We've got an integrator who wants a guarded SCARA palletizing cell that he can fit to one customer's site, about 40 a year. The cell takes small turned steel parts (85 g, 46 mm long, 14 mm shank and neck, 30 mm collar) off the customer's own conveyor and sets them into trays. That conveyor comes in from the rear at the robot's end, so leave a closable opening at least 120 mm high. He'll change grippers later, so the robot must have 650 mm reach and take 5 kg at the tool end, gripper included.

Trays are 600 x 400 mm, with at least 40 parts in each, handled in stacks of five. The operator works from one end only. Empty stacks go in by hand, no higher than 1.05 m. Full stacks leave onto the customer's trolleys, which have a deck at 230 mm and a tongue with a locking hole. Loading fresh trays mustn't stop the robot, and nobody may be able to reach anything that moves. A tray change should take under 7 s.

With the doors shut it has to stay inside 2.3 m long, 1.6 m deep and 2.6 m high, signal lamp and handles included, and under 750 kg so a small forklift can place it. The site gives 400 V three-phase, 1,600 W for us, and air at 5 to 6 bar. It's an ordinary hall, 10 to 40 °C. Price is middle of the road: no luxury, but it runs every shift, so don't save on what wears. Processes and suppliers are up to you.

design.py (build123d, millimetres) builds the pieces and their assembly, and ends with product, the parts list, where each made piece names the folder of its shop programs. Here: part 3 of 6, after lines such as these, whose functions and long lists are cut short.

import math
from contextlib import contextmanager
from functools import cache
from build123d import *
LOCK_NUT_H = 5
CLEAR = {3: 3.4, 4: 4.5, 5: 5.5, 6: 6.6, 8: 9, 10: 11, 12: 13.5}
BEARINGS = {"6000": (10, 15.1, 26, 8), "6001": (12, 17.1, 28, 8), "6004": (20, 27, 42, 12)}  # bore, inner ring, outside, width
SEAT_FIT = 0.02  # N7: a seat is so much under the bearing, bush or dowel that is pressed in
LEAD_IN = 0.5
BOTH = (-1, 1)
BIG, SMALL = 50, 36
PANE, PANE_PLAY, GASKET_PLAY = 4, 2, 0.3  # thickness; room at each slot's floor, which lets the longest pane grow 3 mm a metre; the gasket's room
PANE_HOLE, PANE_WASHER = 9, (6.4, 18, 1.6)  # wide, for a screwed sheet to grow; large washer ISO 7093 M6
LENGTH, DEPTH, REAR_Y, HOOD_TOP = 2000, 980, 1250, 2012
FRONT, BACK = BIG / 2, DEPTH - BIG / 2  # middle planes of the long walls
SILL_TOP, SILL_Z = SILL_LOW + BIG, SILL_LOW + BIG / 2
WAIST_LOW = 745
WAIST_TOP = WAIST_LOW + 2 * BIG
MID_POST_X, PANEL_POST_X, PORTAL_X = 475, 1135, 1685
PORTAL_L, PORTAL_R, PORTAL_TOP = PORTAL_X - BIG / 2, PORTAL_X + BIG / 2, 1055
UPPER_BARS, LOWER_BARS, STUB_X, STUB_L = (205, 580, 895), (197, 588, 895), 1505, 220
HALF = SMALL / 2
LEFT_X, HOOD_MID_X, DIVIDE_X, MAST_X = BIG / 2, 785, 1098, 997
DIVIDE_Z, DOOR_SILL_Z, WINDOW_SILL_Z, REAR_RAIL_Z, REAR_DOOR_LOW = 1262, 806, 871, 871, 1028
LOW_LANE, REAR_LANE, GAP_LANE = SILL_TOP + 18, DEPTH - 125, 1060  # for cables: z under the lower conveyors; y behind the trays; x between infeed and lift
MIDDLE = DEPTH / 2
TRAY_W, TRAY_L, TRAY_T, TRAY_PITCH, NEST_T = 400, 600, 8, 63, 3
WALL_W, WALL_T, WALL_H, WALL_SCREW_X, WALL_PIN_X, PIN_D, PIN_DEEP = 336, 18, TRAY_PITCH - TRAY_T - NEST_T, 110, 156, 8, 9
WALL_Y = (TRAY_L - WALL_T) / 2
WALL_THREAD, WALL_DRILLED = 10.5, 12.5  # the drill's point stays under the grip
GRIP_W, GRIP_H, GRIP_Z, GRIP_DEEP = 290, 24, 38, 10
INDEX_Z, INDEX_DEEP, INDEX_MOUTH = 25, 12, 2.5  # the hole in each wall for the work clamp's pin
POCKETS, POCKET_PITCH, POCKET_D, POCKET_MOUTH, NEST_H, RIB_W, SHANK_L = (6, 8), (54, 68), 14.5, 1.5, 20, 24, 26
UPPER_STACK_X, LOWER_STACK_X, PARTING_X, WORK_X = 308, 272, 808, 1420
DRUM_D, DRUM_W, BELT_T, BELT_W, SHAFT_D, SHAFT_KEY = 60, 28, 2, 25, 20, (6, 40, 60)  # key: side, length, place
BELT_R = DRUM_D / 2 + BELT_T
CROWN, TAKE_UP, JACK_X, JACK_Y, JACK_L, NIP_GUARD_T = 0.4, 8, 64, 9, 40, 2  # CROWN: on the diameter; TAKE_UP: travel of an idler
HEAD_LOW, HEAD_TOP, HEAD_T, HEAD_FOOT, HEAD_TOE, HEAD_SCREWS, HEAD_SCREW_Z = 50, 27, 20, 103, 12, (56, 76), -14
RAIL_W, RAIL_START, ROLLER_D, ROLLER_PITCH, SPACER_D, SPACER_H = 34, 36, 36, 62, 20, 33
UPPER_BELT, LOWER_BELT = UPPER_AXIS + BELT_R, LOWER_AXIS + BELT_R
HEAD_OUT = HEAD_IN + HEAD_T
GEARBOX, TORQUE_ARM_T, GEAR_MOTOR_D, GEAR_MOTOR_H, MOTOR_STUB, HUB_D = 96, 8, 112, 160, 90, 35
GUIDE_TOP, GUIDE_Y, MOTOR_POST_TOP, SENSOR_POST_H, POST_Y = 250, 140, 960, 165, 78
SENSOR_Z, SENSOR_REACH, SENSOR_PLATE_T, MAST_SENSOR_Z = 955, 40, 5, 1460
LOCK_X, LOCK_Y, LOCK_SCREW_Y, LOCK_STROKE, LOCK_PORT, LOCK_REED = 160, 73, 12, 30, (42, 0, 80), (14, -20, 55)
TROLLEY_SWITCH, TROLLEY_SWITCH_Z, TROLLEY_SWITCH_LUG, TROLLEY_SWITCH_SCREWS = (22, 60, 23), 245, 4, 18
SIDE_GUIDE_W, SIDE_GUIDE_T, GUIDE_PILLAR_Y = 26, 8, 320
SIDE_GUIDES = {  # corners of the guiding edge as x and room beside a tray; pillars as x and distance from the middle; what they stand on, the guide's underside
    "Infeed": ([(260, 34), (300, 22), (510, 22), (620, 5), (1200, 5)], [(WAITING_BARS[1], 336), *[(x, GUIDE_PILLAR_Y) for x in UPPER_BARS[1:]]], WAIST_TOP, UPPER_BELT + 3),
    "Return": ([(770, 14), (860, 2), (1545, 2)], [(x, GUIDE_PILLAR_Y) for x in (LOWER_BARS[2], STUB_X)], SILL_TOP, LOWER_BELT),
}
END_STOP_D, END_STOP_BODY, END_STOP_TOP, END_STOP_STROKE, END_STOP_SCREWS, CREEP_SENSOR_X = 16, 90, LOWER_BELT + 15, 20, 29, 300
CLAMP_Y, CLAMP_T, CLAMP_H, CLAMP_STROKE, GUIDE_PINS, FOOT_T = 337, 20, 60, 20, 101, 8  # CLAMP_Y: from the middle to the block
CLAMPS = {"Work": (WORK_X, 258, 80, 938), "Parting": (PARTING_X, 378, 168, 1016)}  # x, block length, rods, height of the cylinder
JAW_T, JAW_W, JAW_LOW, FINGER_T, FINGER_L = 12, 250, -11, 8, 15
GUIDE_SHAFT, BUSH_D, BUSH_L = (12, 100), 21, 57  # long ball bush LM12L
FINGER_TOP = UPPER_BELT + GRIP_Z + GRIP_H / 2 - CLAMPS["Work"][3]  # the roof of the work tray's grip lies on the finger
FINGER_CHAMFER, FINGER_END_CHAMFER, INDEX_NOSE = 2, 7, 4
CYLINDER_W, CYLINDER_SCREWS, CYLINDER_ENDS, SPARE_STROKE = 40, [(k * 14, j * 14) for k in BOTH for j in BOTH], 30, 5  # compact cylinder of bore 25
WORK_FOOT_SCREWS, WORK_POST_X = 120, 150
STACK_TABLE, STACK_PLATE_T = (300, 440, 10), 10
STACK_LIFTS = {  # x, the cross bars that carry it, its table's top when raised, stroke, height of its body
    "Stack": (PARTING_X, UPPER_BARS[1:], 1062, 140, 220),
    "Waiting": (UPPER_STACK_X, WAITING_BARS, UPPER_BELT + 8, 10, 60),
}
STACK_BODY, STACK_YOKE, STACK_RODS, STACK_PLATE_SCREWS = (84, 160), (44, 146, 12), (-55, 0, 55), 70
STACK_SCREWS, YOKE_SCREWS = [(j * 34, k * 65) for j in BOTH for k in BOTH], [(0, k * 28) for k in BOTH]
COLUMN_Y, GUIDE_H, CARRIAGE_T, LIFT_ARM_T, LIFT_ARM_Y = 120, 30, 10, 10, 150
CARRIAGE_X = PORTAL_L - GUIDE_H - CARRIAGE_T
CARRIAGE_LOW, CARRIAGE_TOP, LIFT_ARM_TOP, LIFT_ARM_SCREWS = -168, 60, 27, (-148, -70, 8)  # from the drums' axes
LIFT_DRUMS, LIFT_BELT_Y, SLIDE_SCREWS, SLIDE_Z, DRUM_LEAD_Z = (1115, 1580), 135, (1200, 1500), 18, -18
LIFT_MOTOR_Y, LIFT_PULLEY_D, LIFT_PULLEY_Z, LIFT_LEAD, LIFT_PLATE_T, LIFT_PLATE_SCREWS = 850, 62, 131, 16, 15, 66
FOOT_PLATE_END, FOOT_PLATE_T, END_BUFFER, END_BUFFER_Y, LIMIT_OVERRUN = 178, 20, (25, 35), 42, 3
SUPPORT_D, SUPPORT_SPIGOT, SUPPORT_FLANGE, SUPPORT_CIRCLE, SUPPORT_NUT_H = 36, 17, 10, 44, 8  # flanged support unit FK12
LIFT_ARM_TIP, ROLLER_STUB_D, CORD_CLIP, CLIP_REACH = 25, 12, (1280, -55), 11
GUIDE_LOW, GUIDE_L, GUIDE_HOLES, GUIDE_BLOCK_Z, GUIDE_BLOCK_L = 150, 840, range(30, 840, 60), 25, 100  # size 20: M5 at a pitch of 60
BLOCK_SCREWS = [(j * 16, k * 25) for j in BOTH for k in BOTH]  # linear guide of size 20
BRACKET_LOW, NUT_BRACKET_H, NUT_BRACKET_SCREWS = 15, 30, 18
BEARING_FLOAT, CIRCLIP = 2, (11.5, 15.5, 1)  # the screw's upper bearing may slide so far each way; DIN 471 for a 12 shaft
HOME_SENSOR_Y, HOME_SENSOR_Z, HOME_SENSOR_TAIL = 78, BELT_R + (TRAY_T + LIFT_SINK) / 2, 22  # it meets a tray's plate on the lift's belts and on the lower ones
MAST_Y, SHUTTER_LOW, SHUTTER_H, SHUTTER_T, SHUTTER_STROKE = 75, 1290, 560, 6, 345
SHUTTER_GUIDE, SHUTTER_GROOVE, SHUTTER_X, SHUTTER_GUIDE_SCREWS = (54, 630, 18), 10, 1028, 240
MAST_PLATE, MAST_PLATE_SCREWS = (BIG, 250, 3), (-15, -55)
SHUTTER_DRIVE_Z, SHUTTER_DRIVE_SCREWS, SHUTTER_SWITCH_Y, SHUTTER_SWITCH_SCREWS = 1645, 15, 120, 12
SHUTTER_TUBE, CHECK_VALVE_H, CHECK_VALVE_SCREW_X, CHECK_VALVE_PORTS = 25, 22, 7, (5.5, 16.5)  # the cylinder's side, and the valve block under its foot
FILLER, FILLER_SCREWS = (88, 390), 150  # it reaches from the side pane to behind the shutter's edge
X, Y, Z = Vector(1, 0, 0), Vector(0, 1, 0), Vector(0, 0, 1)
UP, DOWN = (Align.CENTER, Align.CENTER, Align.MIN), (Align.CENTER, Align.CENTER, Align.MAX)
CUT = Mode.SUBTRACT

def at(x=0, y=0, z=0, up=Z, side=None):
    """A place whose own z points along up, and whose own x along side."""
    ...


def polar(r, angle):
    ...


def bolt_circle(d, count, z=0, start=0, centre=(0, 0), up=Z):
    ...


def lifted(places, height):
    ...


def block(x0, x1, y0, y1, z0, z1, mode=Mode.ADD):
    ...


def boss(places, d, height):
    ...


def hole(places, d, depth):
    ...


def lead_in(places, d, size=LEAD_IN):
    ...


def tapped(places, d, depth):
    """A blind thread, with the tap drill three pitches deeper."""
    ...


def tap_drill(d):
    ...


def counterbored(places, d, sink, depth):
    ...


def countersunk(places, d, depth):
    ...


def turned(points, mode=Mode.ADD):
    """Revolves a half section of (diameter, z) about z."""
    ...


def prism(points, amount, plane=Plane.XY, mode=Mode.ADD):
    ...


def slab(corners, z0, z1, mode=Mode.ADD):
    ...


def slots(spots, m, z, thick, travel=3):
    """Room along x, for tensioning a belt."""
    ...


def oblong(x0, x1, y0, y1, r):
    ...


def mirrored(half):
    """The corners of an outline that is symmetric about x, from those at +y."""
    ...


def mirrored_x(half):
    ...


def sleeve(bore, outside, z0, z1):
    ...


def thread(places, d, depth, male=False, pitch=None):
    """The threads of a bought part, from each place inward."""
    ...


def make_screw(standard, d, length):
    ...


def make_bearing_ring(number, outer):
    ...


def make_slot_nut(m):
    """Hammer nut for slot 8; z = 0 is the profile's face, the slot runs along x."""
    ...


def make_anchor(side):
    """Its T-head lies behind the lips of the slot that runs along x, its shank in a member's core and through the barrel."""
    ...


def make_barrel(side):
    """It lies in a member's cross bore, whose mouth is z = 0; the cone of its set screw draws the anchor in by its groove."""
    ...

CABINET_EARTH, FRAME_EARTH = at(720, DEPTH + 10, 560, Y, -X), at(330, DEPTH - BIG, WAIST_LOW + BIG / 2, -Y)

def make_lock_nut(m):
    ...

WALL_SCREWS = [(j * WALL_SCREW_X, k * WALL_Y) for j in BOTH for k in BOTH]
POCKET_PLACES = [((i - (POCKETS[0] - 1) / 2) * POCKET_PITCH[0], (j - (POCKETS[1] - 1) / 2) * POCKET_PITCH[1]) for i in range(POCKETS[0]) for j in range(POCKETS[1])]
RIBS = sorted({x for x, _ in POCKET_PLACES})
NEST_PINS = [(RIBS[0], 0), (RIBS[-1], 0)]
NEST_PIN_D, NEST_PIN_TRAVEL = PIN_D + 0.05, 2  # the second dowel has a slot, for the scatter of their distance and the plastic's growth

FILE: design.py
def make_tray_wall():
    """It stands on y = 0; z = 0 is its inside, and the grip is in its outside."""
    middle, low = WALL_T / 2, GRIP_Z - GRIP_H / 2 - TRAY_T - NEST_T
    with BuildPart() as part:
        block(-WALL_W / 2, WALL_W / 2, 0, WALL_H, 0, WALL_T)
        slab(oblong(-GRIP_W / 2, GRIP_W / 2, low, low + GRIP_H, 8), WALL_T - GRIP_DEEP, WALL_T, CUT)
        feet = [at(k * WALL_SCREW_X, 0, middle, -Y) for k in BOTH]
        hole(feet, 6, WALL_THREAD)
        hole(feet, tap_drill(6), WALL_DRILLED)
        hole([at(WALL_PIN_X, WALL_H, middle, Y)], PIN_D - SEAT_FIT, PIN_DEEP)
        index = [at(-WALL_PIN_X, INDEX_Z - TRAY_T - NEST_T, WALL_T)]
        hole(index, PIN_D + 0.2, INDEX_DEEP)
        lead_in(index, PIN_D + 0.2, INDEX_MOUTH)
    return part.part


def make_nest():
    """Six ribs with a pocket for each workpiece, tied at their ends; one dowel places it, one in a slot clocks it, and the walls hold its tongues down."""
    side, tongue = RIBS[-1] + RIB_W / 2, WALL_Y - WALL_T / 2 - 1
    tie = tongue - 16
    half = [(WALL_W / 2, -TRAY_L / 2, 2), (WALL_W / 2, -tie, 2), (side, -tie, 9), (side, tie, 9), (WALL_W / 2, tie, 2), (WALL_W / 2, TRAY_L / 2, 2)]
    pockets = [at(x, y, NEST_H) for x, y in POCKET_PLACES]
    with BuildPart() as part:
        slab(mirrored_x(half), 0, NEST_H)
        for left, right in zip(RIBS, RIBS[1:]):
            slab(oblong(left + RIB_W / 2, right - RIB_W / 2, -tie, tie, 9), 0, NEST_H, CUT)
        for k in BOTH:
            block(-WALL_W / 2, WALL_W / 2, k * tongue, k * TRAY_L / 2, NEST_T, NEST_H, CUT)
        hole(pockets, POCKET_D, NEST_H - NEST_T)
        lead_in(pockets, POCKET_D, POCKET_MOUTH)
        hole([at(*NEST_PINS[0], NEST_H)], NEST_PIN_D, NEST_H)
        with BuildSketch(), Locations(NEST_PINS[1]):
            SlotOverall(NEST_PIN_D + NEST_PIN_TRAVEL, NEST_PIN_D)
        extrude(amount=NEST_H, mode=CUT)
        hole([at(x, y, NEST_T) for x, y in WALL_SCREWS], CLEAR[6] + 1, NEST_T)
    return part.part


def make_workpiece():
    with BuildPart() as part:
        turned([(0, 0), (14, 0), (14, SHANK_L), (30, SHANK_L), (30, SHANK_L + 7), (14, SHANK_L + 7), (14, SHANK_L + 20), (0, SHANK_L + 20)])
    return part.part


def make_dowel(d, length):
    with BuildPart() as part:
        turned([(0, 0), (d - 1, 0), (d, 1), (d, length - 1), (d - 1, length), (0, length)])
    return part.part


# ======== Conveyors ========
HEAD_FACE = HEAD_TOP + 8  # the jack screw bears on it


def conveyor_head(hand):
    """Bearing plate at a strand's end, slotted for the belt's take-up; y is up, z = 0 lies on the rail, which leaves toward hand * x."""
    toe, heel, end, (_, _, seat, width) = HEAD_TOE - HEAD_LOW, HEAD_FOOT - 16, HEAD_FOOT + 12, BEARINGS["6004"]
    outline = [(-HEAD_TOP, -HEAD_LOW, 2), (end, -HEAD_LOW, 2), (end, toe, 2), (heel, toe, 6.5), (heel, -2, 4), (HEAD_FACE, -2, 6.5), (HEAD_FACE, HEAD_TOP, 8), (-HEAD_TOP, HEAD_TOP, 8)]
    with BuildPart() as part:
        slab([(hand * x, y, r) for x, y, r in outline[::hand]], 0, HEAD_T)
        hole([at(z=HEAD_T)], seat - 6, HEAD_T)
        hole([at(z=HEAD_T)], seat - SEAT_FIT, width)
        lead_in([at(z=HEAD_T)], seat - SEAT_FIT)
        slots([(hand * x, HEAD_SCREW_Z) for x in HEAD_SCREWS], 6, 0, HEAD_T, TAKE_UP)
        with BuildSketch(Plane.XZ.offset(-toe)), Locations((hand * HEAD_FOOT, HEAD_T / 2)):
            SlotOverall(CLEAR[6] + TAKE_UP, CLEAR[6])
        extrude(amount=HEAD_TOE, mode=CUT)
    return part.part


def make_left_head():
    return conveyor_head(1)


def make_right_head():
    return conveyor_head(-1)


def make_nip_guard():
    """It shuts the inside of a drum that a hand can reach, as the head shuts the outside"""
    gap, end, low = (SHAFT_D + TAKE_UP) / 2 + 1, HEAD_SCREWS[1] + 9, -BELT_R - 8
    outline = [(-BELT_R - 4, low, 4), (-gap, low, 2), (-gap, 12, 10), (gap, 12, 10), (gap, low, 2), (end, low, 4), (end, -2, 2), (HEAD_FACE + 18, -2, 2), (HEAD_FACE + 18, BELT_R - 3, 4), (-BELT_R - 4, BELT_R - 3, 10)]
    with BuildPart() as part:
        slab(outline, 0, NIP_GUARD_T)
        hole([at(x, HEAD_SCREW_Z, NIP_GUARD_T) for x in HEAD_SCREWS], CLEAR[6], NIP_GUARD_T)
    return part.part

SHAFTS = {"Drive shaft": (2 * HEAD_OUT, True), "Idler shaft": (2 * HEAD_OUT, False), "Drive stub": (RAIL_W + 2 * HEAD_T, True), "Idler stub": (RAIL_W + 2 * HEAD_T, False)}  # length over the heads, driven


def make_shaft(name):
    """Bright bar; z = 0 is the front head's outside, and a driven one stands out there for the geared motor."""
    (length, driven), d, (side, long, place) = SHAFTS[name], SHAFT_D, SHAFT_KEY
    end = MOTOR_STUB if driven else 0
    with BuildPart() as part:
        turned([(0, -length), (d - 2, -length), (d, 1 - length), (d, end - 1), (d - 2, end), (0, end)])
        if driven:
            tapped([at(z=end)], 6, 14)
            with BuildSketch(Plane.YZ.offset(d / 2 - 3.5)), Locations((0, place)):
                SlotOverall(long, side, rotation=90)
            extrude(amount=side, mode=CUT)
    return part.part


def make_key():
    side, long, place = SHAFT_KEY
    with BuildPart() as part:
        with BuildSketch(Plane.YZ.offset(SHAFT_D / 2 - 3.5)), Locations((0, place)):
            SlotOverall(long, side, rotation=90)
        extrude(amount=side)
    return part.part


def make_belt_drum():
    """Crowned, so that the belt keeps to its middle."""
    bore, h, edge = SHAFT_D - 0.05, DRUM_W / 2, DRUM_D - CROWN
    half = [(bore, h - 0.5), (bore + 1, h), (edge - 1, h), (edge, h - 0.5), (DRUM_D, h / 2)]
    with BuildPart() as part:
        turned(half + [(d, -z) for d, z in half[::-1]])
    return part.part


def make_spacer():
    return sleeve(CLEAR[6], SPACER_D, 0, SPACER_H)


def rail_screws(length):
    return [at(u, HEAD_SCREW_Z, k * RAIL_W / 2, k * Z) for x in HEAD_SCREWS for u in (x, length - x) for k in BOTH]


def jack_lugs(length, idler):
    """The far faces of the lugs for the jack screws, on both sides of the idler's end, 0 or 1."""
    return [at((JACK_X + 6, length - JACK_X - 6)[idler], JACK_Y, k * (RAIL_W + HEAD_T) / 2, (X, -X)[idler]) for k in BOTH]


ROLLER_Y = (DRUM_D - ROLLER_D) / 2


def roller_places(length):
    count = (length - 2 * RAIL_START - ROLLER_D) // ROLLER_PITCH
    return [(length - count * ROLLER_PITCH) / 2 + k * ROLLER_PITCH for k in range(count + 1)]


def make_rail(length, idler):
    """Perforated channel with weld nuts and take-up lugs; the belt comes back inside it. The origin is on the left shaft, y is up."""
    w = RAIL_W / 2
    with BuildPart() as part:
        block(RAIL_START, length - RAIL_START, -40, 16, -w, w)
        block(0, length, -38, 16, 2 - w, w - 2, CUT)
        hole([at(x + shift, y, w) for x in range(110, length - 120, 30) for shift, y in ((0, -2), (15, -20))], 8, RAIL_W)
        boss([at(x, ROLLER_Y, k * w, k * Z) for x in roller_places(length)[1:-1] for k in BOTH], 7, 1.5)  # heads of the rollers' pins
        boss(lifted(rail_screws(length), -9), 12, 7)
        hole(rail_screws(length), 6, 9)
        x = (JACK_X, length - JACK_X)[idler]
        for k in BOTH:
            block(x - 6, x + 6, JACK_Y - 7, JACK_Y + 7, k * w, k * (w + HEAD_T - 3))
        hole(jack_lugs(length, idler), 6, 12)
    return part.part


def make_rollers(length):
    places, w = roller_places(length), RAIL_W / 2 - 2
    with BuildPart() as part:
        boss([at(x, ROLLER_Y, -w) for x in places], ROLLER_D, 2 * w)
        block(places[0], places[-1], ROLLER_Y - 3, ROLLER_Y + 3, -w, w)
    return part.part


def finned_motor(height):
    """A finned three-phase motor with its fan cowl, standing on z = 0."""
    r, cowl = GEAR_MOTOR_D / 2, height - 46
    with BuildPart() as part:
        turned([(0, 0), (2 * r - 8, 0), (2 * r - 8, 14), (2 * r - 18, 14), (2 * r - 18, cowl), (2 * r, cowl), (2 * r, height - 16), (2 * r - 22, height), (0, height)])
        with Locations((0, 0, 14)), PolarLocations(r - 6, 24):
            Box(10, 3, cowl - 14, align=UP)
        with Locations((0, 0, height)), GridLocations(10, 10, 6, 6):
            Box(7, 7, 6, mode=CUT)
    return part.part


MOTOR_AXIS_Z = TORQUE_ARM_T + GEARBOX / 2
MOTOR_PLUG = (142, GEARBOX / 2 + 70, MOTOR_AXIS_Z + 14)


def gear_motor(hand):
    """Right-angle geared motor with its torque arm, in the head's directions; z = 0 lies on the head."""
    h, top = GEARBOX / 2, TORQUE_ARM_T + GEARBOX
    with BuildPart() as part:
        slab(oblong(-h, h, -h, h, 8), TORQUE_ARM_T, top - 6)
        boss([at(z=top - 6)], 74, 6)
        boss([at(j * 36, k * 36, top - 6) for j in BOTH for k in BOTH], 16, 6)
        block(-hand * 30, hand * (HEAD_FOOT - 10), -30, 20, 0, TORQUE_ARM_T)
        add(at(0, h, MOTOR_AXIS_Z, Y) * finned_motor(GEAR_MOTOR_H))
        hole([at(j * 36, k * 36, top) for j in BOTH for k in BOTH], CLEAR[6], 10)
        prism([polar(35, 90 * k) for k in range(4)], 2, Plane.XY.offset(top))  # raised square of the cover
        boss(bolt_circle(58, 4, top + 2), 7, 2.5)  # and its screws
        slab(oblong(hand * 75 - 30, hand * 75 + 30, h + 22, h + 106, 6), MOTOR_AXIS_Z - 31, MOTOR_AXIS_Z + 42)  # terminal box
        block(hand * 96, hand * 97, h + 22, h + 106, MOTOR_AXIS_Z - 31, MOTOR_AXIS_Z + 42, CUT)  # seam of its lid
        block(hand * 96, hand * 97, h + 23, h + 105, MOTOR_AXIS_Z - 30, MOTOR_AXIS_Z + 41)
        boss([at(hand * 75, h + 64 + k * 20, MOTOR_AXIS_Z + 42) for k in BOTH], 24, 2)  # its blanking plugs
        boss([at(hand * MOTOR_PLUG[0], *MOTOR_PLUG[1:], -hand * X)], 18, 40)
        hole([at(z=top + 2)], HUB_D + 0.1, top + 2)
        hole([at(z=30)], HUB_D + 10, 10.1)
        hole([at(hand * x, HEAD_SCREW_Z, TORQUE_ARM_T) for x in HEAD_SCREWS], CLEAR[6], TORQUE_ARM_T)
    return part.part


def make_hollow_shaft():
    d, end = SHAFT_D + 0.02, MOTOR_STUB
    with BuildPart() as part:
        turned([(d, 2), (HUB_D, 2), (HUB_D, 19.95), (HUB_D + 9, 19.95), (HUB_D + 9, 29.95), (HUB_D, 29.95), (HUB_D, end + 12), (14, end + 12), (14, end + 4), (CLEAR[6], end + 4), (CLEAR[6], end), (d, end)])
        block(0, SHAFT_D / 2 + 2.8, -SHAFT_KEY[0] / 2, SHAFT_KEY[0] / 2, 0, end, CUT)
    return part.part


def make_sensor_plate():
    with BuildPart() as part:
        slab(oblong(-16, SENSOR_REACH + 18, -30, 30, 2), 0, SENSOR_PLATE_T)
        hole([at(z=SENSOR_PLATE_T)], CLEAR[6], SENSOR_PLATE_T)
        hole([at(SENSOR_REACH, 0, SENSOR_PLATE_T)], 16, SENSOR_PLATE_T)
    return part.part


def make_sensor():
    with BuildPart() as part:
        turned([(0, -40), (14, -40), (14, -8), (16, -8), (16, 0), (12, 0), (12, 10), (0, 10)])
        prism([polar(11, 60 * k) for k in range(6)], 4)
    return part.part


LOCK_SCREWS = [at(LOWER_BARS[0] - LOCK_X, k * LOCK_SCREW_Y, 0, Z, Y) for k in BOTH]


def make_lock_cylinder():
    """Its foot lies on the cross bar; a reed switch in one of its grooves sees the bolt up."""
    x, y, z = LOCK_REED
    with BuildPart() as part:
        slab(oblong(-30, 30, -21, 19, 5), 0, 95)
        slab(oblong(10, LOWER_BARS[0] - LOCK_X + 22, -21, 21, 3), 0, 8)
        for k in BOTH:
            block(k * x - 2.5, k * x + 2.5, y - 1, y + 2.5, 8, 95, CUT)
        block(x - 2.5, x + 2.5, y - 2, y + 2.5, z, z + 28)
        boss([at(*LOCK_PORT, -X), at(LOCK_PORT[0], 0, 22, -X)], 10, 13)  # push-in fitting and silencer
        boss([at(z=95)], 38, 14)
        hole([at(z=109)], 20.1, 70)
        hole(lifted(LOCK_SCREWS, 8), CLEAR[6], 8)
    return part.part


def make_trolley_switch():
    """Its lug lies on the corner post, whose slot is x = 0; y is up. It looks along z, at the tag on a docked trolley's tongue."""
    (w, h, d), t, near = TROLLEY_SWITCH, TROLLEY_SWITCH_LUG, -BIG / 2 - 2
    with BuildPart() as part:
        slab(oblong(near - w, 12, -h / 2, h / 2, 3), 0, t)
        slab(oblong(near - w, near, -h / 2, h / 2, 3), t - d, 0)
        countersunk([at(0, k * TROLLEY_SWITCH_SCREWS, t) for k in BOTH], 6, t)
    return part.part


def make_lock_bolt():
    with BuildPart() as part:
        turned([(0, 40 + LOCK_STROKE), (20, 40 + LOCK_STROKE), (20, 143), (16, 145), (0, 145)])
    return part.part


END_STOP_AXIS = at(0, END_STOP_BODY, LOWER_STACK_X - TRAY_W / 2 - END_STOP_D / 2 - BIG, Y)
END_STOP_REED = (12, 70)


def make_end_stop_cylinder():
    """z = 0 lies on the inside of the sill at the open end, y is up"""
    depth = 2 * END_STOP_AXIS.position.Z
    with BuildPart() as part:
        block(-20, 20, -22, END_STOP_BODY, 0, depth)
        slab(oblong(-END_STOP_SCREWS - 9, END_STOP_SCREWS + 9, -22, 22, 3), 0, 8)
        boss([at(0, LOW_LANE - SILL_Z, depth)], 10, 12)  # push-in fitting
        boss([at(*END_STOP_REED, depth)], 6, 4)  # reed switch
        hole([END_STOP_AXIS], END_STOP_D + 0.1, 75)
        hole([at(k * END_STOP_SCREWS, 0, 8) for k in BOTH], CLEAR[6], 8)
    return part.part


def make_end_stop_bolt():
    d, low, top = END_STOP_D, END_STOP_STROKE - 75, END_STOP_TOP - SILL_Z - END_STOP_BODY
    with BuildPart() as part:
        turned([(0, low), (d, low), (d, top - 1), (d - 2, top), (0, top)])
    return part.part


def side_guide(name):
    """A flat strip beside the trays; x is the cell's, y is measured from its middle. Turned over, it is the other side's."""
    corners, pillars, _, _ = SIDE_GUIDES[name]
    edge = [(x, TRAY_L / 2 + room, 40 if 0 < k < len(corners) - 1 else 4) for k, (x, room) in enumerate(corners)]
    with BuildPart() as part:
        slab(edge + [(x, y + SIDE_GUIDE_W, r) for x, y, r in edge[::-1]], 0, SIDE_GUIDE_T)
        hole([at(x, y, SIDE_GUIDE_T) for x, y in pillars], CLEAR[6], SIDE_GUIDE_T)
    return part.part


def make_infeed_side_guide():
    return side_guide("Infeed")


def make_return_side_guide():
    return side_guide("Return")


def guide_pillar(name):
    _, _, seat, low = SIDE_GUIDES[name]
    return sleeve(8, SPACER_D, 0, low - seat)


def make_infeed_guide_pillar():
    return guide_pillar("Infeed")


def make_return_guide_pillar():
    return guide_pillar("Return")


VALVE_TERMINAL = at(700, DEPTH - BIG, WAIST_LOW + BIG / 2, -Y)
LOADING_ZONE = ["waiting lift", "front parting clamp", "rear parting clamp"]
STATIONS = LOADING_ZONE + ["end stop", "trolley lock", "shutter", "front work clamp", "rear work clamp"]  # from -x; one separator parts the two zones
VALVES, VALVE_PITCH = len(STATIONS), 19
VALVE_ROW = VALVES * VALVE_PITCH / 2
TERMINAL_SCREWS = [at(k * (VALVE_ROW + 35), 0, 8) for k in BOTH]


def make_valve_terminal():
    with BuildPart() as part:
        block(-VALVE_ROW - 45, VALVE_ROW + 45, -60, 20, 0, 8)
        with Locations((0, -25, 8)), GridLocations(VALVE_PITCH, 0, VALVES, 1):
            Box(VALVE_PITCH - 1, 70, 45, align=UP)
        separator = len(LOADING_ZONE) * VALVE_PITCH - VALVE_ROW
        block(separator - 1, separator + 1, -60, 14, 8, 54)
        for k in BOTH:  # each zone's dump valve
            block(separator + k * 4, separator + k * 50, 11, 20, 8, 40)
        boss([at(-VALVE_ROW - 15, -100, 30, Y)], 26, 110)  # filter and regulator
        block(-VALVE_ROW - 27, -VALVE_ROW - 1, -40, 0, 8, 30)
        hole(TERMINAL_SCREWS, CLEAR[6], 8)
    return part.part


# ======== Tray clamps ========
# Block, jaw and cylinder share one frame: y up from the cylinder's axis, z = 0 the block's inside, +z away from the tray.
ROD_Y = -CLAMP_Y - CLAMP_T / 2
WORK_FOOT_HOLES = [(k * WORK_FOOT_SCREWS, FRONT - MIDDLE) for k in BOTH]
PARTING_FOOT_HOLES = [(x - PARTING_X, ROD_Y) for x in UPPER_BARS[1:]]


def clamp_block(name):
    _, length, rods, _ = CLAMPS[name]
    h = CLAMP_H / 2
    with BuildPart() as part:
        slab(oblong(-length / 2, length / 2, -h, h, 2), 0, CLAMP_T)
        bushes = [at(k * GUIDE_PINS, 0, CLAMP_T) for k in BOTH]
        hole(bushes, BUSH_D - SEAT_FIT, CLAMP_T)
        lead_in(bushes, BUSH_D - SEAT_FIT)
        hole([at(z=CLAMP_T)], 14, CLAMP_T)
        hole([at(x, y, CLAMP_T) for x, y in CYLINDER_SCREWS], 5, CLAMP_T)
        hole([at(k * rods, h, CLAMP_T / 2, Y) for k in BOTH], CLEAR[6], CLAMP_H)
    return part.part


def make_work_clamp_block():
    return clamp_block("Work")


def make_parting_clamp_block():
    return clamp_block("Parting")


def rod_length(name):
    return CLAMPS[name][3] - CLAMP_H / 2 - WAIST_TOP - FOOT_T


def clamp_rod(name):
    h = rod_length(name)
    with BuildPart() as part:
        turned([(0, 0), (19, 0), (20, 0.5), (20, h - 0.5), (19, h), (0, h)])
        tapped([at(up=-Z), at(z=h)], 6, 14)
    return part.part


def make_work_clamp_rod():
    return clamp_rod("Work")


def make_parting_clamp_rod():
    return clamp_rod("Parting")


def make_work_clamp_foot():
    """Its origin is the middle of the tray's place."""
    rods, end = CLAMPS["Work"][2], WORK_POST_X + 22
    with BuildPart() as part:
        slab(mirrored_x([(end, 8 - MIDDLE, 4), (end, POST_Y + 24 - MIDDLE, 4), (rods + 20, ROD_Y + 18, 8)]), 0, FOOT_T)
        hole([at(x, y, FOOT_T) for x, y in WORK_FOOT_HOLES], CLEAR[6], FOOT_T)
        countersunk([at(k * rods, ROD_Y, 0, -Z) for k in BOTH], 6, FOOT_T)
        countersunk([at(k * WORK_POST_X, POST_Y - MIDDLE, 0, -Z) for k in BOTH], 8, FOOT_T)
    return part.part


def make_parting_clamp_foot():
    """Drilled for either side of the conveyor."""
    rods, end = CLAMPS["Parting"][2], PARTING_X - UPPER_BARS[1] + 14
    with BuildPart() as part:
        slab(oblong(-end, end, ROD_Y - 16, ROD_Y + 16, 4), 0, FOOT_T)
        hole([at(k * x, y, FOOT_T) for x, y in PARTING_FOOT_HOLES for k in BOTH], CLEAR[6], FOOT_T)
        countersunk([at(k * rods, ROD_Y, 0, -Z) for k in BOTH], 6, FOOT_T)
    return part.part


INDEX_SEAT, INDEX_THREAD = at(-WALL_PIN_X, UPPER_BELT + INDEX_Z - CLAMPS["Work"][3]), at(z=0.5, up=-Z)


def make_clamp_jaw():
    """Its finger carries the tray by the roof of the grip, and bears on the grip's floor."""
    half, tip, c, end = JAW_W / 2, -JAW_T - FINGER_L, FINGER_CHAMFER, FINGER_END_CHAMFER
    with BuildPart() as part:
        block(-WALL_W / 2, half, JAW_LOW, FINGER_TOP, -JAW_T, 0)
        prism([(-half, -JAW_T), (-half, tip + end), (end - half, tip), (half - end, tip), (half, tip + end), (half, -JAW_T)], FINGER_T, Plane.XZ.offset(-FINGER_TOP))
        prism([(FINGER_TOP - c, tip), (FINGER_TOP, tip), (FINGER_TOP, tip + c)], JAW_W, Plane.YZ.offset(-half), CUT)
        hole([at(k * GUIDE_PINS) for k in BOTH], GUIDE_SHAFT[0] - SEAT_FIT, JAW_T)
        hole([INDEX_SEAT], PIN_D, JAW_T)
        countersunk([at(z=-JAW_T, up=-Z)], 6, JAW_T)
    return part.part


def make_index_pin():
    """A screw from behind draws its collar on the jaw. Its cone finds the hole in the tray's wall from 5 mm off."""
    end, tip, shank, collar = INDEX_THREAD.position.Z, JAW_T + FINGER_L, PIN_D - 0.02, PIN_D + 4
    with BuildPart() as part:
        turned([(0, end), (shank - 1, end), (shank, end + LEAD_IN), (shank, JAW_T), (collar, JAW_T), (collar, JAW_T + 2), (PIN_D, JAW_T + 2), (PIN_D, tip - INDEX_NOSE), (3, tip), (0, tip)])
        hole([INDEX_THREAD], 5, 11)
    return part.part


def make_guide_bush():
    bore, end = GUIDE_SHAFT[0] + 0.06, BUSH_L + 1
    with BuildPart() as part:
        turned([(bore, 1), (BUSH_D - 1, 1), (BUSH_D, 1.5), (BUSH_D, CLAMP_T), (30, CLAMP_T), (30, CLAMP_T + 14), (BUSH_D, CLAMP_T + 14), (BUSH_D, end), (bore, end)])
    return part.part


def make_clamp_cylinder(stroke):
    top, h = CLAMP_T + CYLINDER_ENDS + stroke, CYLINDER_W / 2
    with BuildPart() as part:
        slab(oblong(-h, h, -h, h, 4), CLAMP_T, top)
        hole([at(z=top - 4)], 25.1, stroke + 10.1)
        hole([at(z=top - 4)], 12.1, top)
        hole([at(x, y, top) for x, y in CYLINDER_SCREWS], CLEAR[5], top)
        boss([at(0, -h, z, -Y) for z in (CLAMP_T + 10, top - 10)], 10, 14)  # push-in fittings
    return part.part


def make_clamp_piston(stroke):
    end = CLAMP_T + CYLINDER_ENDS + stroke - 4.05
    with BuildPart() as part:
        turned([(0, 0), (12, 0), (12, end - 10), (25, end - 10), (25, end), (0, end)])
        hole([at(up=-Z)], 6, 12)
    return part.part


# ======== Stack lifts: one parts the stack, the other holds the waiting stack off the belts ========
def stack_plate_holes(name):
    x, bars, *_ = STACK_LIFTS[name]
    return [(u - x, k * STACK_PLATE_SCREWS) for u in bars for k in BOTH]


def stack_plate(name):
    (w, d, _), holes = STACK_YOKE, stack_plate_holes(name)
    with BuildPart() as part:
        slab(oblong(holes[0][0] - 20, holes[-1][0] + 20, -95, 95, 5), 0, STACK_PLATE_T)
        slab(oblong(-w / 2 - 2, w / 2 + 2, -d / 2 - 2, d / 2 + 2, 2), 0, STACK_PLATE_T, CUT)
        hole([at(x, y, STACK_PLATE_T) for x, y in STACK_SCREWS + holes], CLEAR[6], STACK_PLATE_T)
    return part.part


def make_stack_plate():
    return stack_plate("Stack")


def make_waiting_plate():
    return stack_plate("Waiting")


def make_actuator(name):
    (w, d), h = STACK_BODY, STACK_LIFTS[name][4]
    with BuildPart() as part:
        slab(oblong(-w / 2, w / 2, -d / 2, d / 2, 3), -h, 0)
        hole([at(0, y) for y in STACK_RODS], 20.1, h - 5)
        hole([at(x, y) for x, y in STACK_SCREWS], 6, 14)
    return part.part


def yoke_top(name):
    return STACK_LIFTS[name][2] - STACK_TABLE[2] - WAIST_TOP


def make_yoke(name):
    (w, d, t), top, (*_, stroke, h) = STACK_YOKE, yoke_top(name), STACK_LIFTS[name]
    with BuildPart() as part:
        slab(oblong(-w / 2, w / 2, -d / 2, d / 2, 3), top - t, top)
        boss([at(0, y, top - t, -Z) for y in STACK_RODS], 20, top - t + h - 5.05 - stroke)
        hole([at(x, y, top) for x, y in YOKE_SCREWS], 8, t)
    return part.part


def make_stack_table():
    w, d, t = STACK_TABLE
    with BuildPart() as part:
        slab(oblong(-w / 2, w / 2, -d / 2, d / 2, 10), 0, t)
        countersunk([at(x, y, t) for x, y in YOKE_SCREWS], 8, t)
    return part.part


# ======== Tray lift ========
LIFT_PLATE_LOW = SILL_TOP + SPACER_H
LIFT_PLATE_HIGH = PORTAL_TOP - BIG - LIFT_PLATE_T
FOOT_PLATE_TOP = LIFT_PLATE_LOW + FOOT_PLATE_T
NUT_BRACKET_Z = BRACKET_LOW + NUT_BRACKET_H / 2


def make_guide_rail():
    """Size 20; y is up, z = 0 lies on the column."""
    with BuildPart() as part:
        prism([(-10, 0), (10, 0), (10, 7), (7, 10), (10, 13), (10, 17), (-10, 17), (-10, 13), (-7, 10), (-10, 7)], -GUIDE_L, Plane.XZ)
        counterbored([at(0, y, 17) for y in GUIDE_HOLES], 5, 8, 17)
    return part.part


def make_guide_block():
    with BuildPart() as part:
        block(-22, 22, -GUIDE_BLOCK_L / 2, GUIDE_BLOCK_L / 2, 4.5, GUIDE_H)
        prism([(-10.05, 0), (10.05, 0), (10.05, 7), (7.07, 10), (10.05, 13), (10.05, 17.05), (-10.05, 17.05), (-10.05, 13), (-7.07, 10), (-10.05, 7)], GUIDE_BLOCK_L, Plane.XZ.offset(-GUIDE_BLOCK_L / 2), CUT)
        hole([at(x, y, GUIDE_H) for x, y in BLOCK_SCREWS], 5, 9)
    return part.part


def make_lift_carriage():
    """y is up from the drums' axes; z = 0 lies on the guide blocks, and the trays stop against the other face."""
    w, t = LIFT_ARM_Y + LIFT_ARM_T + 5, CARRIAGE_T
    with BuildPart() as part:
        slab(oblong(-w, w, CARRIAGE_LOW, CARRIAGE_TOP, 4), 0, t)
        countersunk([at(k * COLUMN_Y + x, GUIDE_BLOCK_Z + y, t) for k in BOTH for x, y in BLOCK_SCREWS], 5, t)
        countersunk([at(k * NUT_BRACKET_SCREWS, NUT_BRACKET_Z, t) for k in BOTH], 6, t)
        hole([at(k * (LIFT_ARM_Y + LIFT_ARM_T / 2), y, t) for k in BOTH for y in LIFT_ARM_SCREWS], CLEAR[5], t)
        hole([at(-HOME_SENSOR_Y, HOME_SENSOR_Z, t)], 8, t)  # M8 x 1
    return part.part


def make_home_sensor():
    """z = 0 lies on the carriage's back; its face ends just short of the front."""
    with BuildPart() as part:
        turned([(0, 0.5 - CARRIAGE_T), (8, 0.5 - CARRIAGE_T), (8, HOME_SENSOR_TAIL - 6), (6, HOME_SENSOR_TAIL), (0, HOME_SENSOR_TAIL)])
        prism([polar(7.5, 60 * k) for k in range(6)], 4)
    return part.part


def make_lift_arm():
    """x = 0 lies on the carriage, y is up from the drums' axes."""
    tip, t = LIFT_DRUMS[0] - CARRIAGE_X - LIFT_ARM_TIP, LIFT_ARM_T
    with BuildPart() as part:
        slab([(tip, -30, 8), (-60, CARRIAGE_LOW, 20), (0, CARRIAGE_LOW, 0), (0, LIFT_ARM_TOP, 0), (tip, LIFT_ARM_TOP, 8)], 0, t)
        hole([at(LIFT_DRUMS[1] - CARRIAGE_X, 0, t)] + [at(x - CARRIAGE_X, SLIDE_Z, t) for x in SLIDE_SCREWS], CLEAR[6], t)
        with BuildSketch(), Locations((LIFT_DRUMS[0] - CARRIAGE_X, 0)):  # a screw from the tip draws the roller's stub along it
            SlotOverall(ROLLER_STUB_D + 0.3 + TAKE_UP, ROLLER_STUB_D + 0.3)
        extrude(amount=t, mode=CUT)
        hole([at(tip, 0, t / 2, -X)], CLEAR[5], LIFT_ARM_TIP)
        hole([at(CORD_CLIP[0] - CARRIAGE_X, CORD_CLIP[1], t)], 6, t)
        hole([at(LIFT_DRUMS[1] - CARRIAGE_X, DRUM_LEAD_Z, t)], 9, t)  # for the drum motor's lead
        tapped([at(0, y, t / 2, X) for y in LIFT_ARM_SCREWS], 5, 13)
    return part.part


def make_belt_slide():
    """It carries the belt's upper run; z = 0 lies on the arm."""
    reach, wide = (SLIDE_SCREWS[1] - SLIDE_SCREWS[0]) / 2, LIFT_ARM_Y - LIFT_BELT_Y + BELT_W / 2 + 0.5
    with BuildPart() as part:
        slab(oblong(-reach - 44, reach + 44, SLIDE_Z - DRUM_D / 2, DRUM_D / 2 - SLIDE_Z, 4), 0, wide)
        hole([at(k * reach, 0, wide) for k in BOTH], 6, wide)
    return part.part


ROLLER_DRAWS = [at(-ROLLER_STUB_D / 2, 0, k * (LIFT_ARM_Y + LIFT_ARM_T / 2), -X) for k in BOTH]
DRUM_MOTOR_ENDS = [at(z=k * LIFT_ARM_Y, up=k * Z) for k in BOTH]


def make_roller_axle(stubs):
    """The drum motor's has tapped ends, the roller's stubs that are tapped across."""
    with BuildPart() as part:
        turned([(0, -LIFT_ARM_Y), (50, -LIFT_ARM_Y), (50, -20), (54, -20), (54, 20), (50, 20), (50, LIFT_ARM_Y), (0, LIFT_ARM_Y)])
        if stubs:
            boss(DRUM_MOTOR_ENDS, ROLLER_STUB_D, LIFT_ARM_T)
            hole(ROLLER_DRAWS, 5, ROLLER_STUB_D)
        else:
            hole(DRUM_MOTOR_ENDS, 6, 14)
    return part.part


def make_roller_shell():
    """Each belt has a crowned track, and a rim on its inside."""
    h, rim, edge = LIFT_ARM_Y - 1, LIFT_BELT_Y - BELT_W / 2 - 1, DRUM_D - CROWN
    half = [(54.1, 20.05), (50.1, 20.05), (50.1, h), (edge, h), (DRUM_D, LIFT_BELT_Y + 7), (DRUM_D, LIFT_BELT_Y - 7), (edge, rim), (DRUM_D + 3, rim), (DRUM_D + 3, rim - 4), (DRUM_D, rim - 4)]
    with BuildPart() as part:
        turned(half + [(d, -z) for d, z in half[::-1]])
    return part.part


def make_cord_clip():
    with BuildPart() as part:
        block(-7, CLIP_REACH, -7, 7, 0, 4)
        boss([at(CLIP_REACH, -7, 5.5, Y)], 10.6, 14)
        hole([at(CLIP_REACH, 7, 5.5, Y)], 7, 14)
        hole([at(z=4)], CLEAR[6], 4)
    return part.part


def make_limit_switch():
    """It lies on the front column; its nose looks at the guide block's side."""
    with BuildPart() as part:
        slab(oblong(CARRIAGE_X + CARRIAGE_T + 8 - PORTAL_X, 12, -9, 9, 2), 0, 12)
        hole([at(z=12)], CLEAR[6], 12)
    return part.part


def make_end_buffer():
    d, h = END_BUFFER
    with BuildPart() as part:
        turned([(0, -12), (6, -12), (6, 0), (d, 0), (d, h - 3), (d - 6, h), (0, h)])
    return part.part


def lift_plate(width, end=LIFT_PLATE_SCREWS, t=LIFT_PLATE_T):
    with BuildPart() as part:
        slab(oblong(-width / 2, width / 2, -LIFT_PLATE_SCREWS - 12, end + 12, 3), 0, t)
        hole([at(0, y, t) for y in (-LIFT_PLATE_SCREWS, end)], CLEAR[6], t)
    return part.part


def end_buffers(z):
    return [at(0, k * END_BUFFER_Y, z) for k in BOTH]


def support_holes(z):
    return bolt_circle(SUPPORT_CIRCLE, 4, z, 45)


SLIDING_SEAT, FLOATING_Z = BEARINGS["6001"][2] + SEAT_FIT, LIFT_PLATE_HIGH + BEARING_FLOAT  # bored G7


def make_screw_bearing_plate():
    """Bored right through, so that the bearing's outer ring slides."""
    with BuildPart() as part:
        add(lift_plate(BIG - 2))
        hole(end_buffers(LIFT_PLATE_T), 6, LIFT_PLATE_T)
        hole([at(z=LIFT_PLATE_T)], SLIDING_SEAT, LIFT_PLATE_T)
        lead_in([at(z=LIFT_PLATE_T)], SLIDING_SEAT)
    return part.part


def make_circlip():
    """Its lugs are left off."""
    bore, d, t = CIRCLIP
    with BuildPart() as part:
        add(sleeve(bore, d, 0, t))
        block(0, d, -t, t, 0, t, CUT)
    return part.part


def make_screw_foot_plate():
    """It also carries the rear column, so that the belt comes off underneath."""
    t = FOOT_PLATE_T
    with BuildPart() as part:
        add(lift_plate(BIG - 2, FOOT_PLATE_END, t))
        hole([at(z=t)], SUPPORT_D, t)
        lead_in([at(z=t)], SUPPORT_D)
        tapped(support_holes(t), 4, 12)
        hole(end_buffers(t), 6, t)
        hole([at(0, COLUMN_Y, t)], CLEAR[12], t)
    return part.part


def make_screw_support():
    """Housing and outer rings; z = 0 lies on the foot plate."""
    h, low, top = SUPPORT_CIRCLE / 2, -SUPPORT_SPIGOT, SUPPORT_FLANGE
    with BuildPart() as part:
        turned([(19.1, low), (SUPPORT_D - 0.02, low), (SUPPORT_D - 0.02, 0), (54, 0), (54, top), (19.1, top), (19.1, top - 4.95), (24.1, top - 4.95), (24.1, low + 4.95), (19.1, low + 4.95)])
        block(-h, h, -h, h, low, top, Mode.INTERSECT)
        counterbored(support_holes(top), 4, 4, top)
    return part.part


def make_screw_support_sleeve():
    """Inner rings and collars, which the lock nut clamps against the screw's shoulder."""
    low, top = -SUPPORT_SPIGOT, SUPPORT_FLANGE
    with BuildPart() as part:
        turned([(12.01, low), (19, low), (19, low + 5), (24, low + 5), (24, top - 5), (19, top - 5), (19, top), (12.01, top)])
    return part.part


def make_screw_lock_nut():
    with BuildPart() as part:
        slab(oblong(-9.5, 9.5, -9.5, 9.5, 3), 0, SUPPORT_NUT_H - 1)
        boss([at()], 18, SUPPORT_NUT_H)
        hole([at(z=SUPPORT_NUT_H)], 12, SUPPORT_NUT_H)
    return part.part


def lift_motor_holes(z, up=Z):
    return bolt_circle(75, 4, z, 45, up=up)  # flange B14, size 90


def make_lift_motor_plate():
    with BuildPart() as part:
        add(lift_plate(84))
        hole([at(z=LIFT_PLATE_T)], 60, LIFT_PLATE_T)
        lead_in([at(z=LIFT_PLATE_T)], 60)
        countersunk(lift_motor_holes(0, -Z), 5, LIFT_PLATE_T)
    return part.part


LIFT_SHAFT_LOW = SILL_TOP + 4
LIFT_SHAFT_END = LIFT_SHAFT_LOW - LIFT_PLATE_LOW - LIFT_PLATE_T
SCREW_NUT_Z = FOOT_PLATE_TOP - SUPPORT_SPIGOT - SUPPORT_NUT_H
SHAFT_KEYS, KEY_L = {10: (3, 1.8), 12: (4, 2.5)}, 18  # DIN 6885: side, and depth in the shaft


def key_outline(d):
    """About a pulley's middle, on the keyway's floor."""
    side, deep = SHAFT_KEYS[d]
    with BuildSketch(Plane.XZ.offset(deep - d / 2)) as outline:
        SlotOverall(KEY_L, side, rotation=90)
    return outline.sketch


def make_pulley_key(d):
    with BuildPart() as part:
        extrude(key_outline(d), SHAFT_KEYS[d][0], dir=Y)
    return part.part


def keyed_end(d, end):
    """A keyway, and a flat for the set screw."""
    extrude(Pos(0, 0, end + LIFT_PULLEY_Z - LIFT_SHAFT_LOW) * key_outline(d), d, dir=Y, mode=CUT)
    block(d / 2 - 0.5, d, -5, 5, end, end + 22, CUT)


def make_lift_motor():
    with BuildPart() as part:
        add(finned_motor(250))
        boss([at(up=-Z)], 60, 2.5)
        block(-40, 40, 30 - GEAR_MOTOR_D, -40, 90, 170)  # terminal box
        hole([at(z=100)], 50.1, 90.05)
        hole([at(z=100)], 12.1, 103)
        hole(lift_motor_holes(0, -Z), 5, 10)
    return part.part


def make_lift_rotor():
    with BuildPart() as part:
        turned([(0, LIFT_SHAFT_END), (12, LIFT_SHAFT_END), (12, 10), (50, 10), (50, 99.95), (0, 99.95)])
        keyed_end(12, LIFT_SHAFT_END)
    return part.part


def make_lift_pulley(bore):
    """Its teeth lie under the belt, and are left off."""
    d, (side, deep) = LIFT_PULLEY_D, SHAFT_KEYS[bore]
    with BuildPart() as part:
        turned([(bore, -12), (d + 5, -12), (d + 5, -11), (d, -11), (d, 11), (d + 5, 11), (d + 5, 12), (bore, 12)])
        block(-side / 2, side / 2, 0, bore / 2 + side - deep + 0.2, -12, 12, CUT)
        hole([at(d / 2, up=X)], 6, d / 2)
    return part.part


def make_ball_screw():
    """16 x 16, its ends machined for an FK12 unit and for a floating bearing with a circlip; its track is left off."""
    low, end, groove, (root, _, t) = FOOT_PLATE_TOP + SUPPORT_FLANGE, LIFT_SHAFT_LOW, FLOATING_Z + BEARINGS["6001"][3], CIRCLIP
    top = LIFT_PLATE_HIGH + LIFT_PLATE_T - BEARING_FLOAT
    with BuildPart() as part:
        turned([(0, end), (10, end), (10, SCREW_NUT_Z), (12, SCREW_NUT_Z), (12, low), (16, low), (16, FLOATING_Z), (12, FLOATING_Z),
                (12, groove), (root, groove), (root, groove + t + 0.1), (12, groove + t + 0.1), (12, top - 0.5), (11, top), (0, top)])
        keyed_end(10, end)
    return part.part


def make_ball_nut():
    with BuildPart() as part:
        turned([(16.06, -10), (48, -10), (48, 0), (28, 0), (28, 36), (16.06, 36)])
        hole(bolt_circle(38, 4, 0, 45), CLEAR[5], 10)
    return part.part


def make_nut_bracket():
    """Its ends meet the buffers if the lift overruns."""
    back, h, half = CARRIAGE_X + CARRIAGE_T - PORTAL_X, NUT_BRACKET_H, END_BUFFER_Y + END_BUFFER[0] / 2 + 1.5
    with BuildPart() as part:
        slab(mirrored([(back, half, 0), (24, half, 8)]), 0, h)
        hole([at(z=h)], 28, h)
        lead_in([at(up=-Z)], 28)
        tapped(bolt_circle(38, 4, 0, 45, up=-Z), 5, 13)
        tapped([at(back, k * NUT_BRACKET_SCREWS, h / 2, -X) for k in BOTH], 6, 14)
    return part.part


# ======== Shutter ========
SHUTTER_HALF = MIDDLE - MAST_Y - BIG / 2 - SHUTTER_GUIDE[2] + SHUTTER_GROOVE - PANE_PLAY

SHUTTER_SCREWS = [(0, SHUTTER_DRIVE_Z + k * SHUTTER_DRIVE_SCREWS) for k in BOTH]
SHUTTER_TAG_SCREWS = [(SHUTTER_SWITCH_Y + k * SHUTTER_SWITCH_SCREWS, DIVIDE_Z + SHUTTER_STROKE) for k in BOTH]
SLIDER_TOP = DIVIDE_X - HALF - SHUTTER_X - SHUTTER_T


def make_mast_plate():
    """It hangs on the rear mast, behind the parted stack; y is up."""
    w, h, t = MAST_PLATE
    with BuildPart() as part:
        slab(oblong(-w / 2, w / 2, -h, 0, 3), 0, t)
        hole([at(0, y, t) for y in MAST_PLATE_SCREWS], CLEAR[6], t)
    return part.part


def make_shutter_guide():
    """x = 0 is the mast's slot, z = 0 its face."""
    (w, length, t), x = SHUTTER_GUIDE, SHUTTER_X - MAST_X
    with BuildPart() as part:
        block(-10, w - 10, -length / 2, length / 2, 0, t)
        block(x - 0.25, x + SHUTTER_T + 0.25, -length / 2, length / 2, t - SHUTTER_GROOVE, t, CUT)
        counterbored([at(0, k * SHUTTER_GUIDE_SCREWS, t) for k in BOTH], 6, 10, t)
    return part.part


def make_shutter_pane():
    with BuildPart() as part:
        slab(oblong(-SHUTTER_HALF, SHUTTER_HALF, SHUTTER_LOW, SHUTTER_LOW + SHUTTER_H, 5), 0, SHUTTER_T)
        hole([at(x, y, SHUTTER_T) for x, y in SHUTTER_SCREWS + SHUTTER_TAG_SCREWS], CLEAR[6], SHUTTER_T)
    return part.part


def make_shutter_filler():
    w, h = FILLER
    with BuildPart() as part:
        slab(oblong(-w / 2, w / 2, -h / 2, h / 2, 5), 0, PANE)
        hole([at(0, k * FILLER_SCREWS, PANE) for k in BOTH], PANE_HOLE, PANE)
    return part.part


CHECK_VALVE_SCREWS = [at(k * CHECK_VALVE_SCREW_X, -HALF, SHUTTER_TUBE / 2, -Y) for k in BOTH]
CHECK_VALVE_MOUTHS = [at(-SHUTTER_TUBE / 2 - 10, -HALF - y, SHUTTER_TUBE / 2, X) for y in CHECK_VALVE_PORTS]


def make_shutter_check_valve():
    """It is flanged on the cylinder's two ports, in the cylinder's directions."""
    with BuildPart() as part:
        block(-SHUTTER_TUBE / 2, SHUTTER_TUBE / 2, -HALF - CHECK_VALVE_H, -HALF, 0, SHUTTER_TUBE)
        boss(CHECK_VALVE_MOUTHS, 9.5, 10)  # push-in fittings
        hole(lifted(CHECK_VALVE_SCREWS, CHECK_VALVE_H), CLEAR[4], CHECK_VALVE_H)
    return part.part


def make_shutter_cylinder():
    """Rodless; y is up from the rail that carries it."""
    h, top = SHUTTER_TUBE / 2, SHUTTER_DRIVE_Z - DIVIDE_Z + 55
    with BuildPart() as part:
        block(-h, h, -HALF, top, 0, SHUTTER_TUBE)
        boss([at(h, top - 13, h, X)], 18, 20)  # end lock
        hole(CHECK_VALVE_SCREWS, 4, 12)
        block(-30, 30, -HALF, HALF, 0, 8)
        block(-3.05, 3.05, SHUTTER_DRIVE_Z - DIVIDE_Z - SHUTTER_STROKE - 30.05, SHUTTER_DRIVE_Z - DIVIDE_Z + 30.05, 18, 25, CUT)
        block(-8.05, 8.05, SHUTTER_DRIVE_Z - DIVIDE_Z - SHUTTER_STROKE - 30.05, SHUTTER_DRIVE_Z - DIVIDE_Z + 30.05, 4.95, 18.05, CUT)
        hole([at(k * 21, 0, 8) for k in BOTH], CLEAR[6], 8)
    return part.part


def make_shutter_slider():
    with BuildPart() as part:
        for w, z0, z1 in ((8, 5, 18), (3, 18, 25.1), (12.5, 25.1, SLIDER_TOP)):
            block(-w, w, -30, 30, z0, z1)
        hole([at(0, k * SHUTTER_DRIVE_SCREWS, SLIDER_TOP) for k in BOTH], 6, 12)
    return part.part


def make_shutter_switch():
    with BuildPart() as part:
        slab(oblong(-22, 22, -15, 15, 3), 0, 32)
        counterbored([at(k * SHUTTER_SWITCH_SCREWS, 0, 32) for k in BOTH], 6, 24, 32)
    return part.part


def make_shutter_tag():
    with BuildPart() as part:
        slab(oblong(-22, 22, -10, 10, 3), -8, 0)
        hole([at(k * SHUTTER_SWITCH_SCREWS) for k in BOTH], 6, 8)
    return part.part


# ======== Assembly: what is put where, in the order of the work ========
PIECES, MAKERS, PLACES, BODIES = {}, {}, {}, {"frame": []}
JOINS, JOINTS, COUPLES, DRIVES, STOPS, CABLES, ORDER = [], [], [], [], [], [], []
NOW = {"place": Location(), "body": "frame", "steps": ORDER}
SLOTTED, HEADS = [], []
ALU, BLUE, WHITE, BLACK, GREEN, MOTOR_GREY = "aluminium", "#0c56b8 paint", "#e9e9e6 paint", "black plastic", "#3f9d5f plastic", "#7f969b paint"
SCREWS = {"ISO4762": "Cap screw", "ISO7380": "Button screw", "ISO10642": "Countersunk screw", "ISO4026": "Set screw", "ISO4017": "Hexagon screw"}


def folder(name):
    return name.lower().replace(" ", "_")


def made(name, material, finish, maker=None, **more):
    PIECES[name] = {"folder": folder(name), "material": material, "finish": finish, **more}
    MAKERS[name] = maker or globals()["make_" + folder(name)]
    return name


def bought(name, what, maker=None, **more):
    PIECES[name] = {"bought": what, **more}
    MAKERS[name] = maker or globals()["make_" + folder(name)]
    return name


def copies(name):
    shape = MAKERS[name]()
    return [shape.moved(place) for place in PLACES[name]]


def point(x=0, y=0, z=0):
    return [round(v, 3) for v in (NOW["place"] * Pos(x, y, z)).position]


def heading(way):
    return [round(v, 6) for v in Vector(point(*(way * 1000))).sub(Vector(point())).normalized()]


@contextmanager
def within(place=Location(), body=None, steps=None):
    """What follows is measured from this place, and moves with this body."""
    before = dict(NOW)
    NOW.update(place=NOW["place"] * place, body=body or NOW["body"], steps=NOW["steps"] if steps is None else steps)
    yield
    NOW.update(before)


def step(names, way=None, travel=None, **how):
    NOW["steps"].append({"put": names, **({"from": heading(way), "travel": travel} if way else {}), **how})


@contextmanager
def aside(name, way=None, travel=None):
    """What follows is built on the bench, and then put in as one."""
    steps, name = [], f"{name} {sum(map(len, PLACES.values()))}"
    with within(steps=steps):
        yield
    NOW["steps"].append({"group": name, "steps": steps})
    step(["@" + name], way, travel)


def copy(piece, place=Location(), body=None):
    PLACES.setdefault(piece, []).append(NOW["place"] * place)
    name = f"{piece}-{len(PLACES[piece])}"
    BODIES.setdefault(body or NOW["body"], []).append(name)
    return name


def put(piece, place=Location(), way=None, travel=None, body=None, **how):
    name = copy(piece, place, body)
    step([name], way, travel, **how)
    return name


def put_all(piece, places, way, travel):
    names = [copy(piece, place) for place in places]
    step(names, way, travel)
    return names


def join(how, first, *others):
    JOINS.extend([first, other, how] for other in others)


def screws(places, d, length, standard="ISO4762", sunk=0):
    """Screws that all point one way, each with its head's seat at a place. Those in moving parts get medium thread locker."""
    piece = bought(f"{SCREWS[standard]} M{d}x{length}", f"{standard} M{d}x{length}", lambda: make_screw(standard, d, length))
    return put_all(piece, places, Plane(places[0]).z_dir, length + sunk + 2)


def washer_and_screw(place):
    """They hold a shaft or a pin by its tapped end."""
    put(bought("Shaft washer", "large washer ISO 7093 M5", **STEEL, grams=1.5), place, Plane(place).z_dir, 10)
    screws(lifted([place], 1.2), 5, 10, "ISO7380")


def pane_screws(places, length=14, standard="ISO7380"):
    """A large washer spreads each screw's force over the polycarbonate; the screws get only 2 N m, which is 2 kN.
    A dry polyamide patch (DIN 267-28) locks them, on the shutter too: a liquid would crack the sheet."""
    put_all(bought("Pane washer", "large washer ISO 7093 M6", **STEEL, grams=2.8), places, Plane(places[0]).z_dir, 10)
    screws(lifted(places, PANE_WASHER[2]), 6, length, standard)


def slot_nuts(places, m=6):
    """Each is dropped into the slot that runs along its own x, and turned a quarter."""
    piece = bought(f"Slot nut M{m}", f"hammer nut M{m} for slot 8", lambda: make_slot_nut(m), finish="zinc steel", material="steel", grams=3, threads=thread([at(z=-0.5)], m, 7))
    for place in places:
        with within(place):
            put(piece, way=Z, travel=10, turn={"at": point(), "axis": heading(Z), "angle": 90})


def lock_nut(m):
    return bought(f"Lock nut M{m}", f"lock nut M{m} x 1.5", lambda: make_lock_nut(m), finish="nickel", material="brass", grams=m // 2, threads=thread([at(z=LOCK_NUT_H)], m, LOCK_NUT_H))


def through_wall(name, what, place, m, wall, finish, material, grams, maker=None):
    """A fitting whose threaded stem goes through a sheet, with a lock nut behind."""
    with within(place):
        put(bought(name, what, maker, finish=finish, material=material, grams=grams, threads=thread([at()], m, 8, True)), way=Z, travel=35)
        put(lock_nut(m), at(z=-wall - LOCK_NUT_H), -Z, 50)


def earth(place):
    with within(place):
        put(bought("Earth lug", "earth ring terminal M6 with toothed washer", finish="zinc steel", material="copper", grams=4), way=Z, travel=20)
        screws([at(z=2)], 6, 8 if place is CABINET_EARTH else 10)


def bearing(number, place, way, inner_body, travel=20):
    rings = [bought(f"Bearing {number} {part} ring", f"BEARING {number}", lambda outer=outer: make_bearing_ring(number, outer)) for part, outer in (("outer", True), ("inner", False))]
    names = [copy(rings[0], place), copy(rings[1], place, inner_body)]
    step(names, way, travel)
    return names


def joint(name, kind, on, moves, spot, axis, span=None, **more):
    JOINTS.append({"name": name, "type": kind, "on": on, "moves": moves, "at": point(*spot), "axis": heading(axis), **({"range": list(span)} if span else {}), **more})


def drive(name, by, rated, peak, speed, **more):
    DRIVES.append({"joint": name, "by": list(by), "rated": rated, "peak": peak, "speed": speed, **more})


def connector(part, side):
    maker, grams = {"Anchor": (make_anchor, {BIG: 28, SMALL: 15}), "Barrel": (make_barrel, {BIG: 40, SMALL: 17})}[part]
    return bought(f"{part} {side}", f"anchor clamp connector for {side} profile, slot 8: T-head anchor, barrel and cone set screw", lambda: maker(side), finish="zinc steel", material="steel", grams=grams[side])
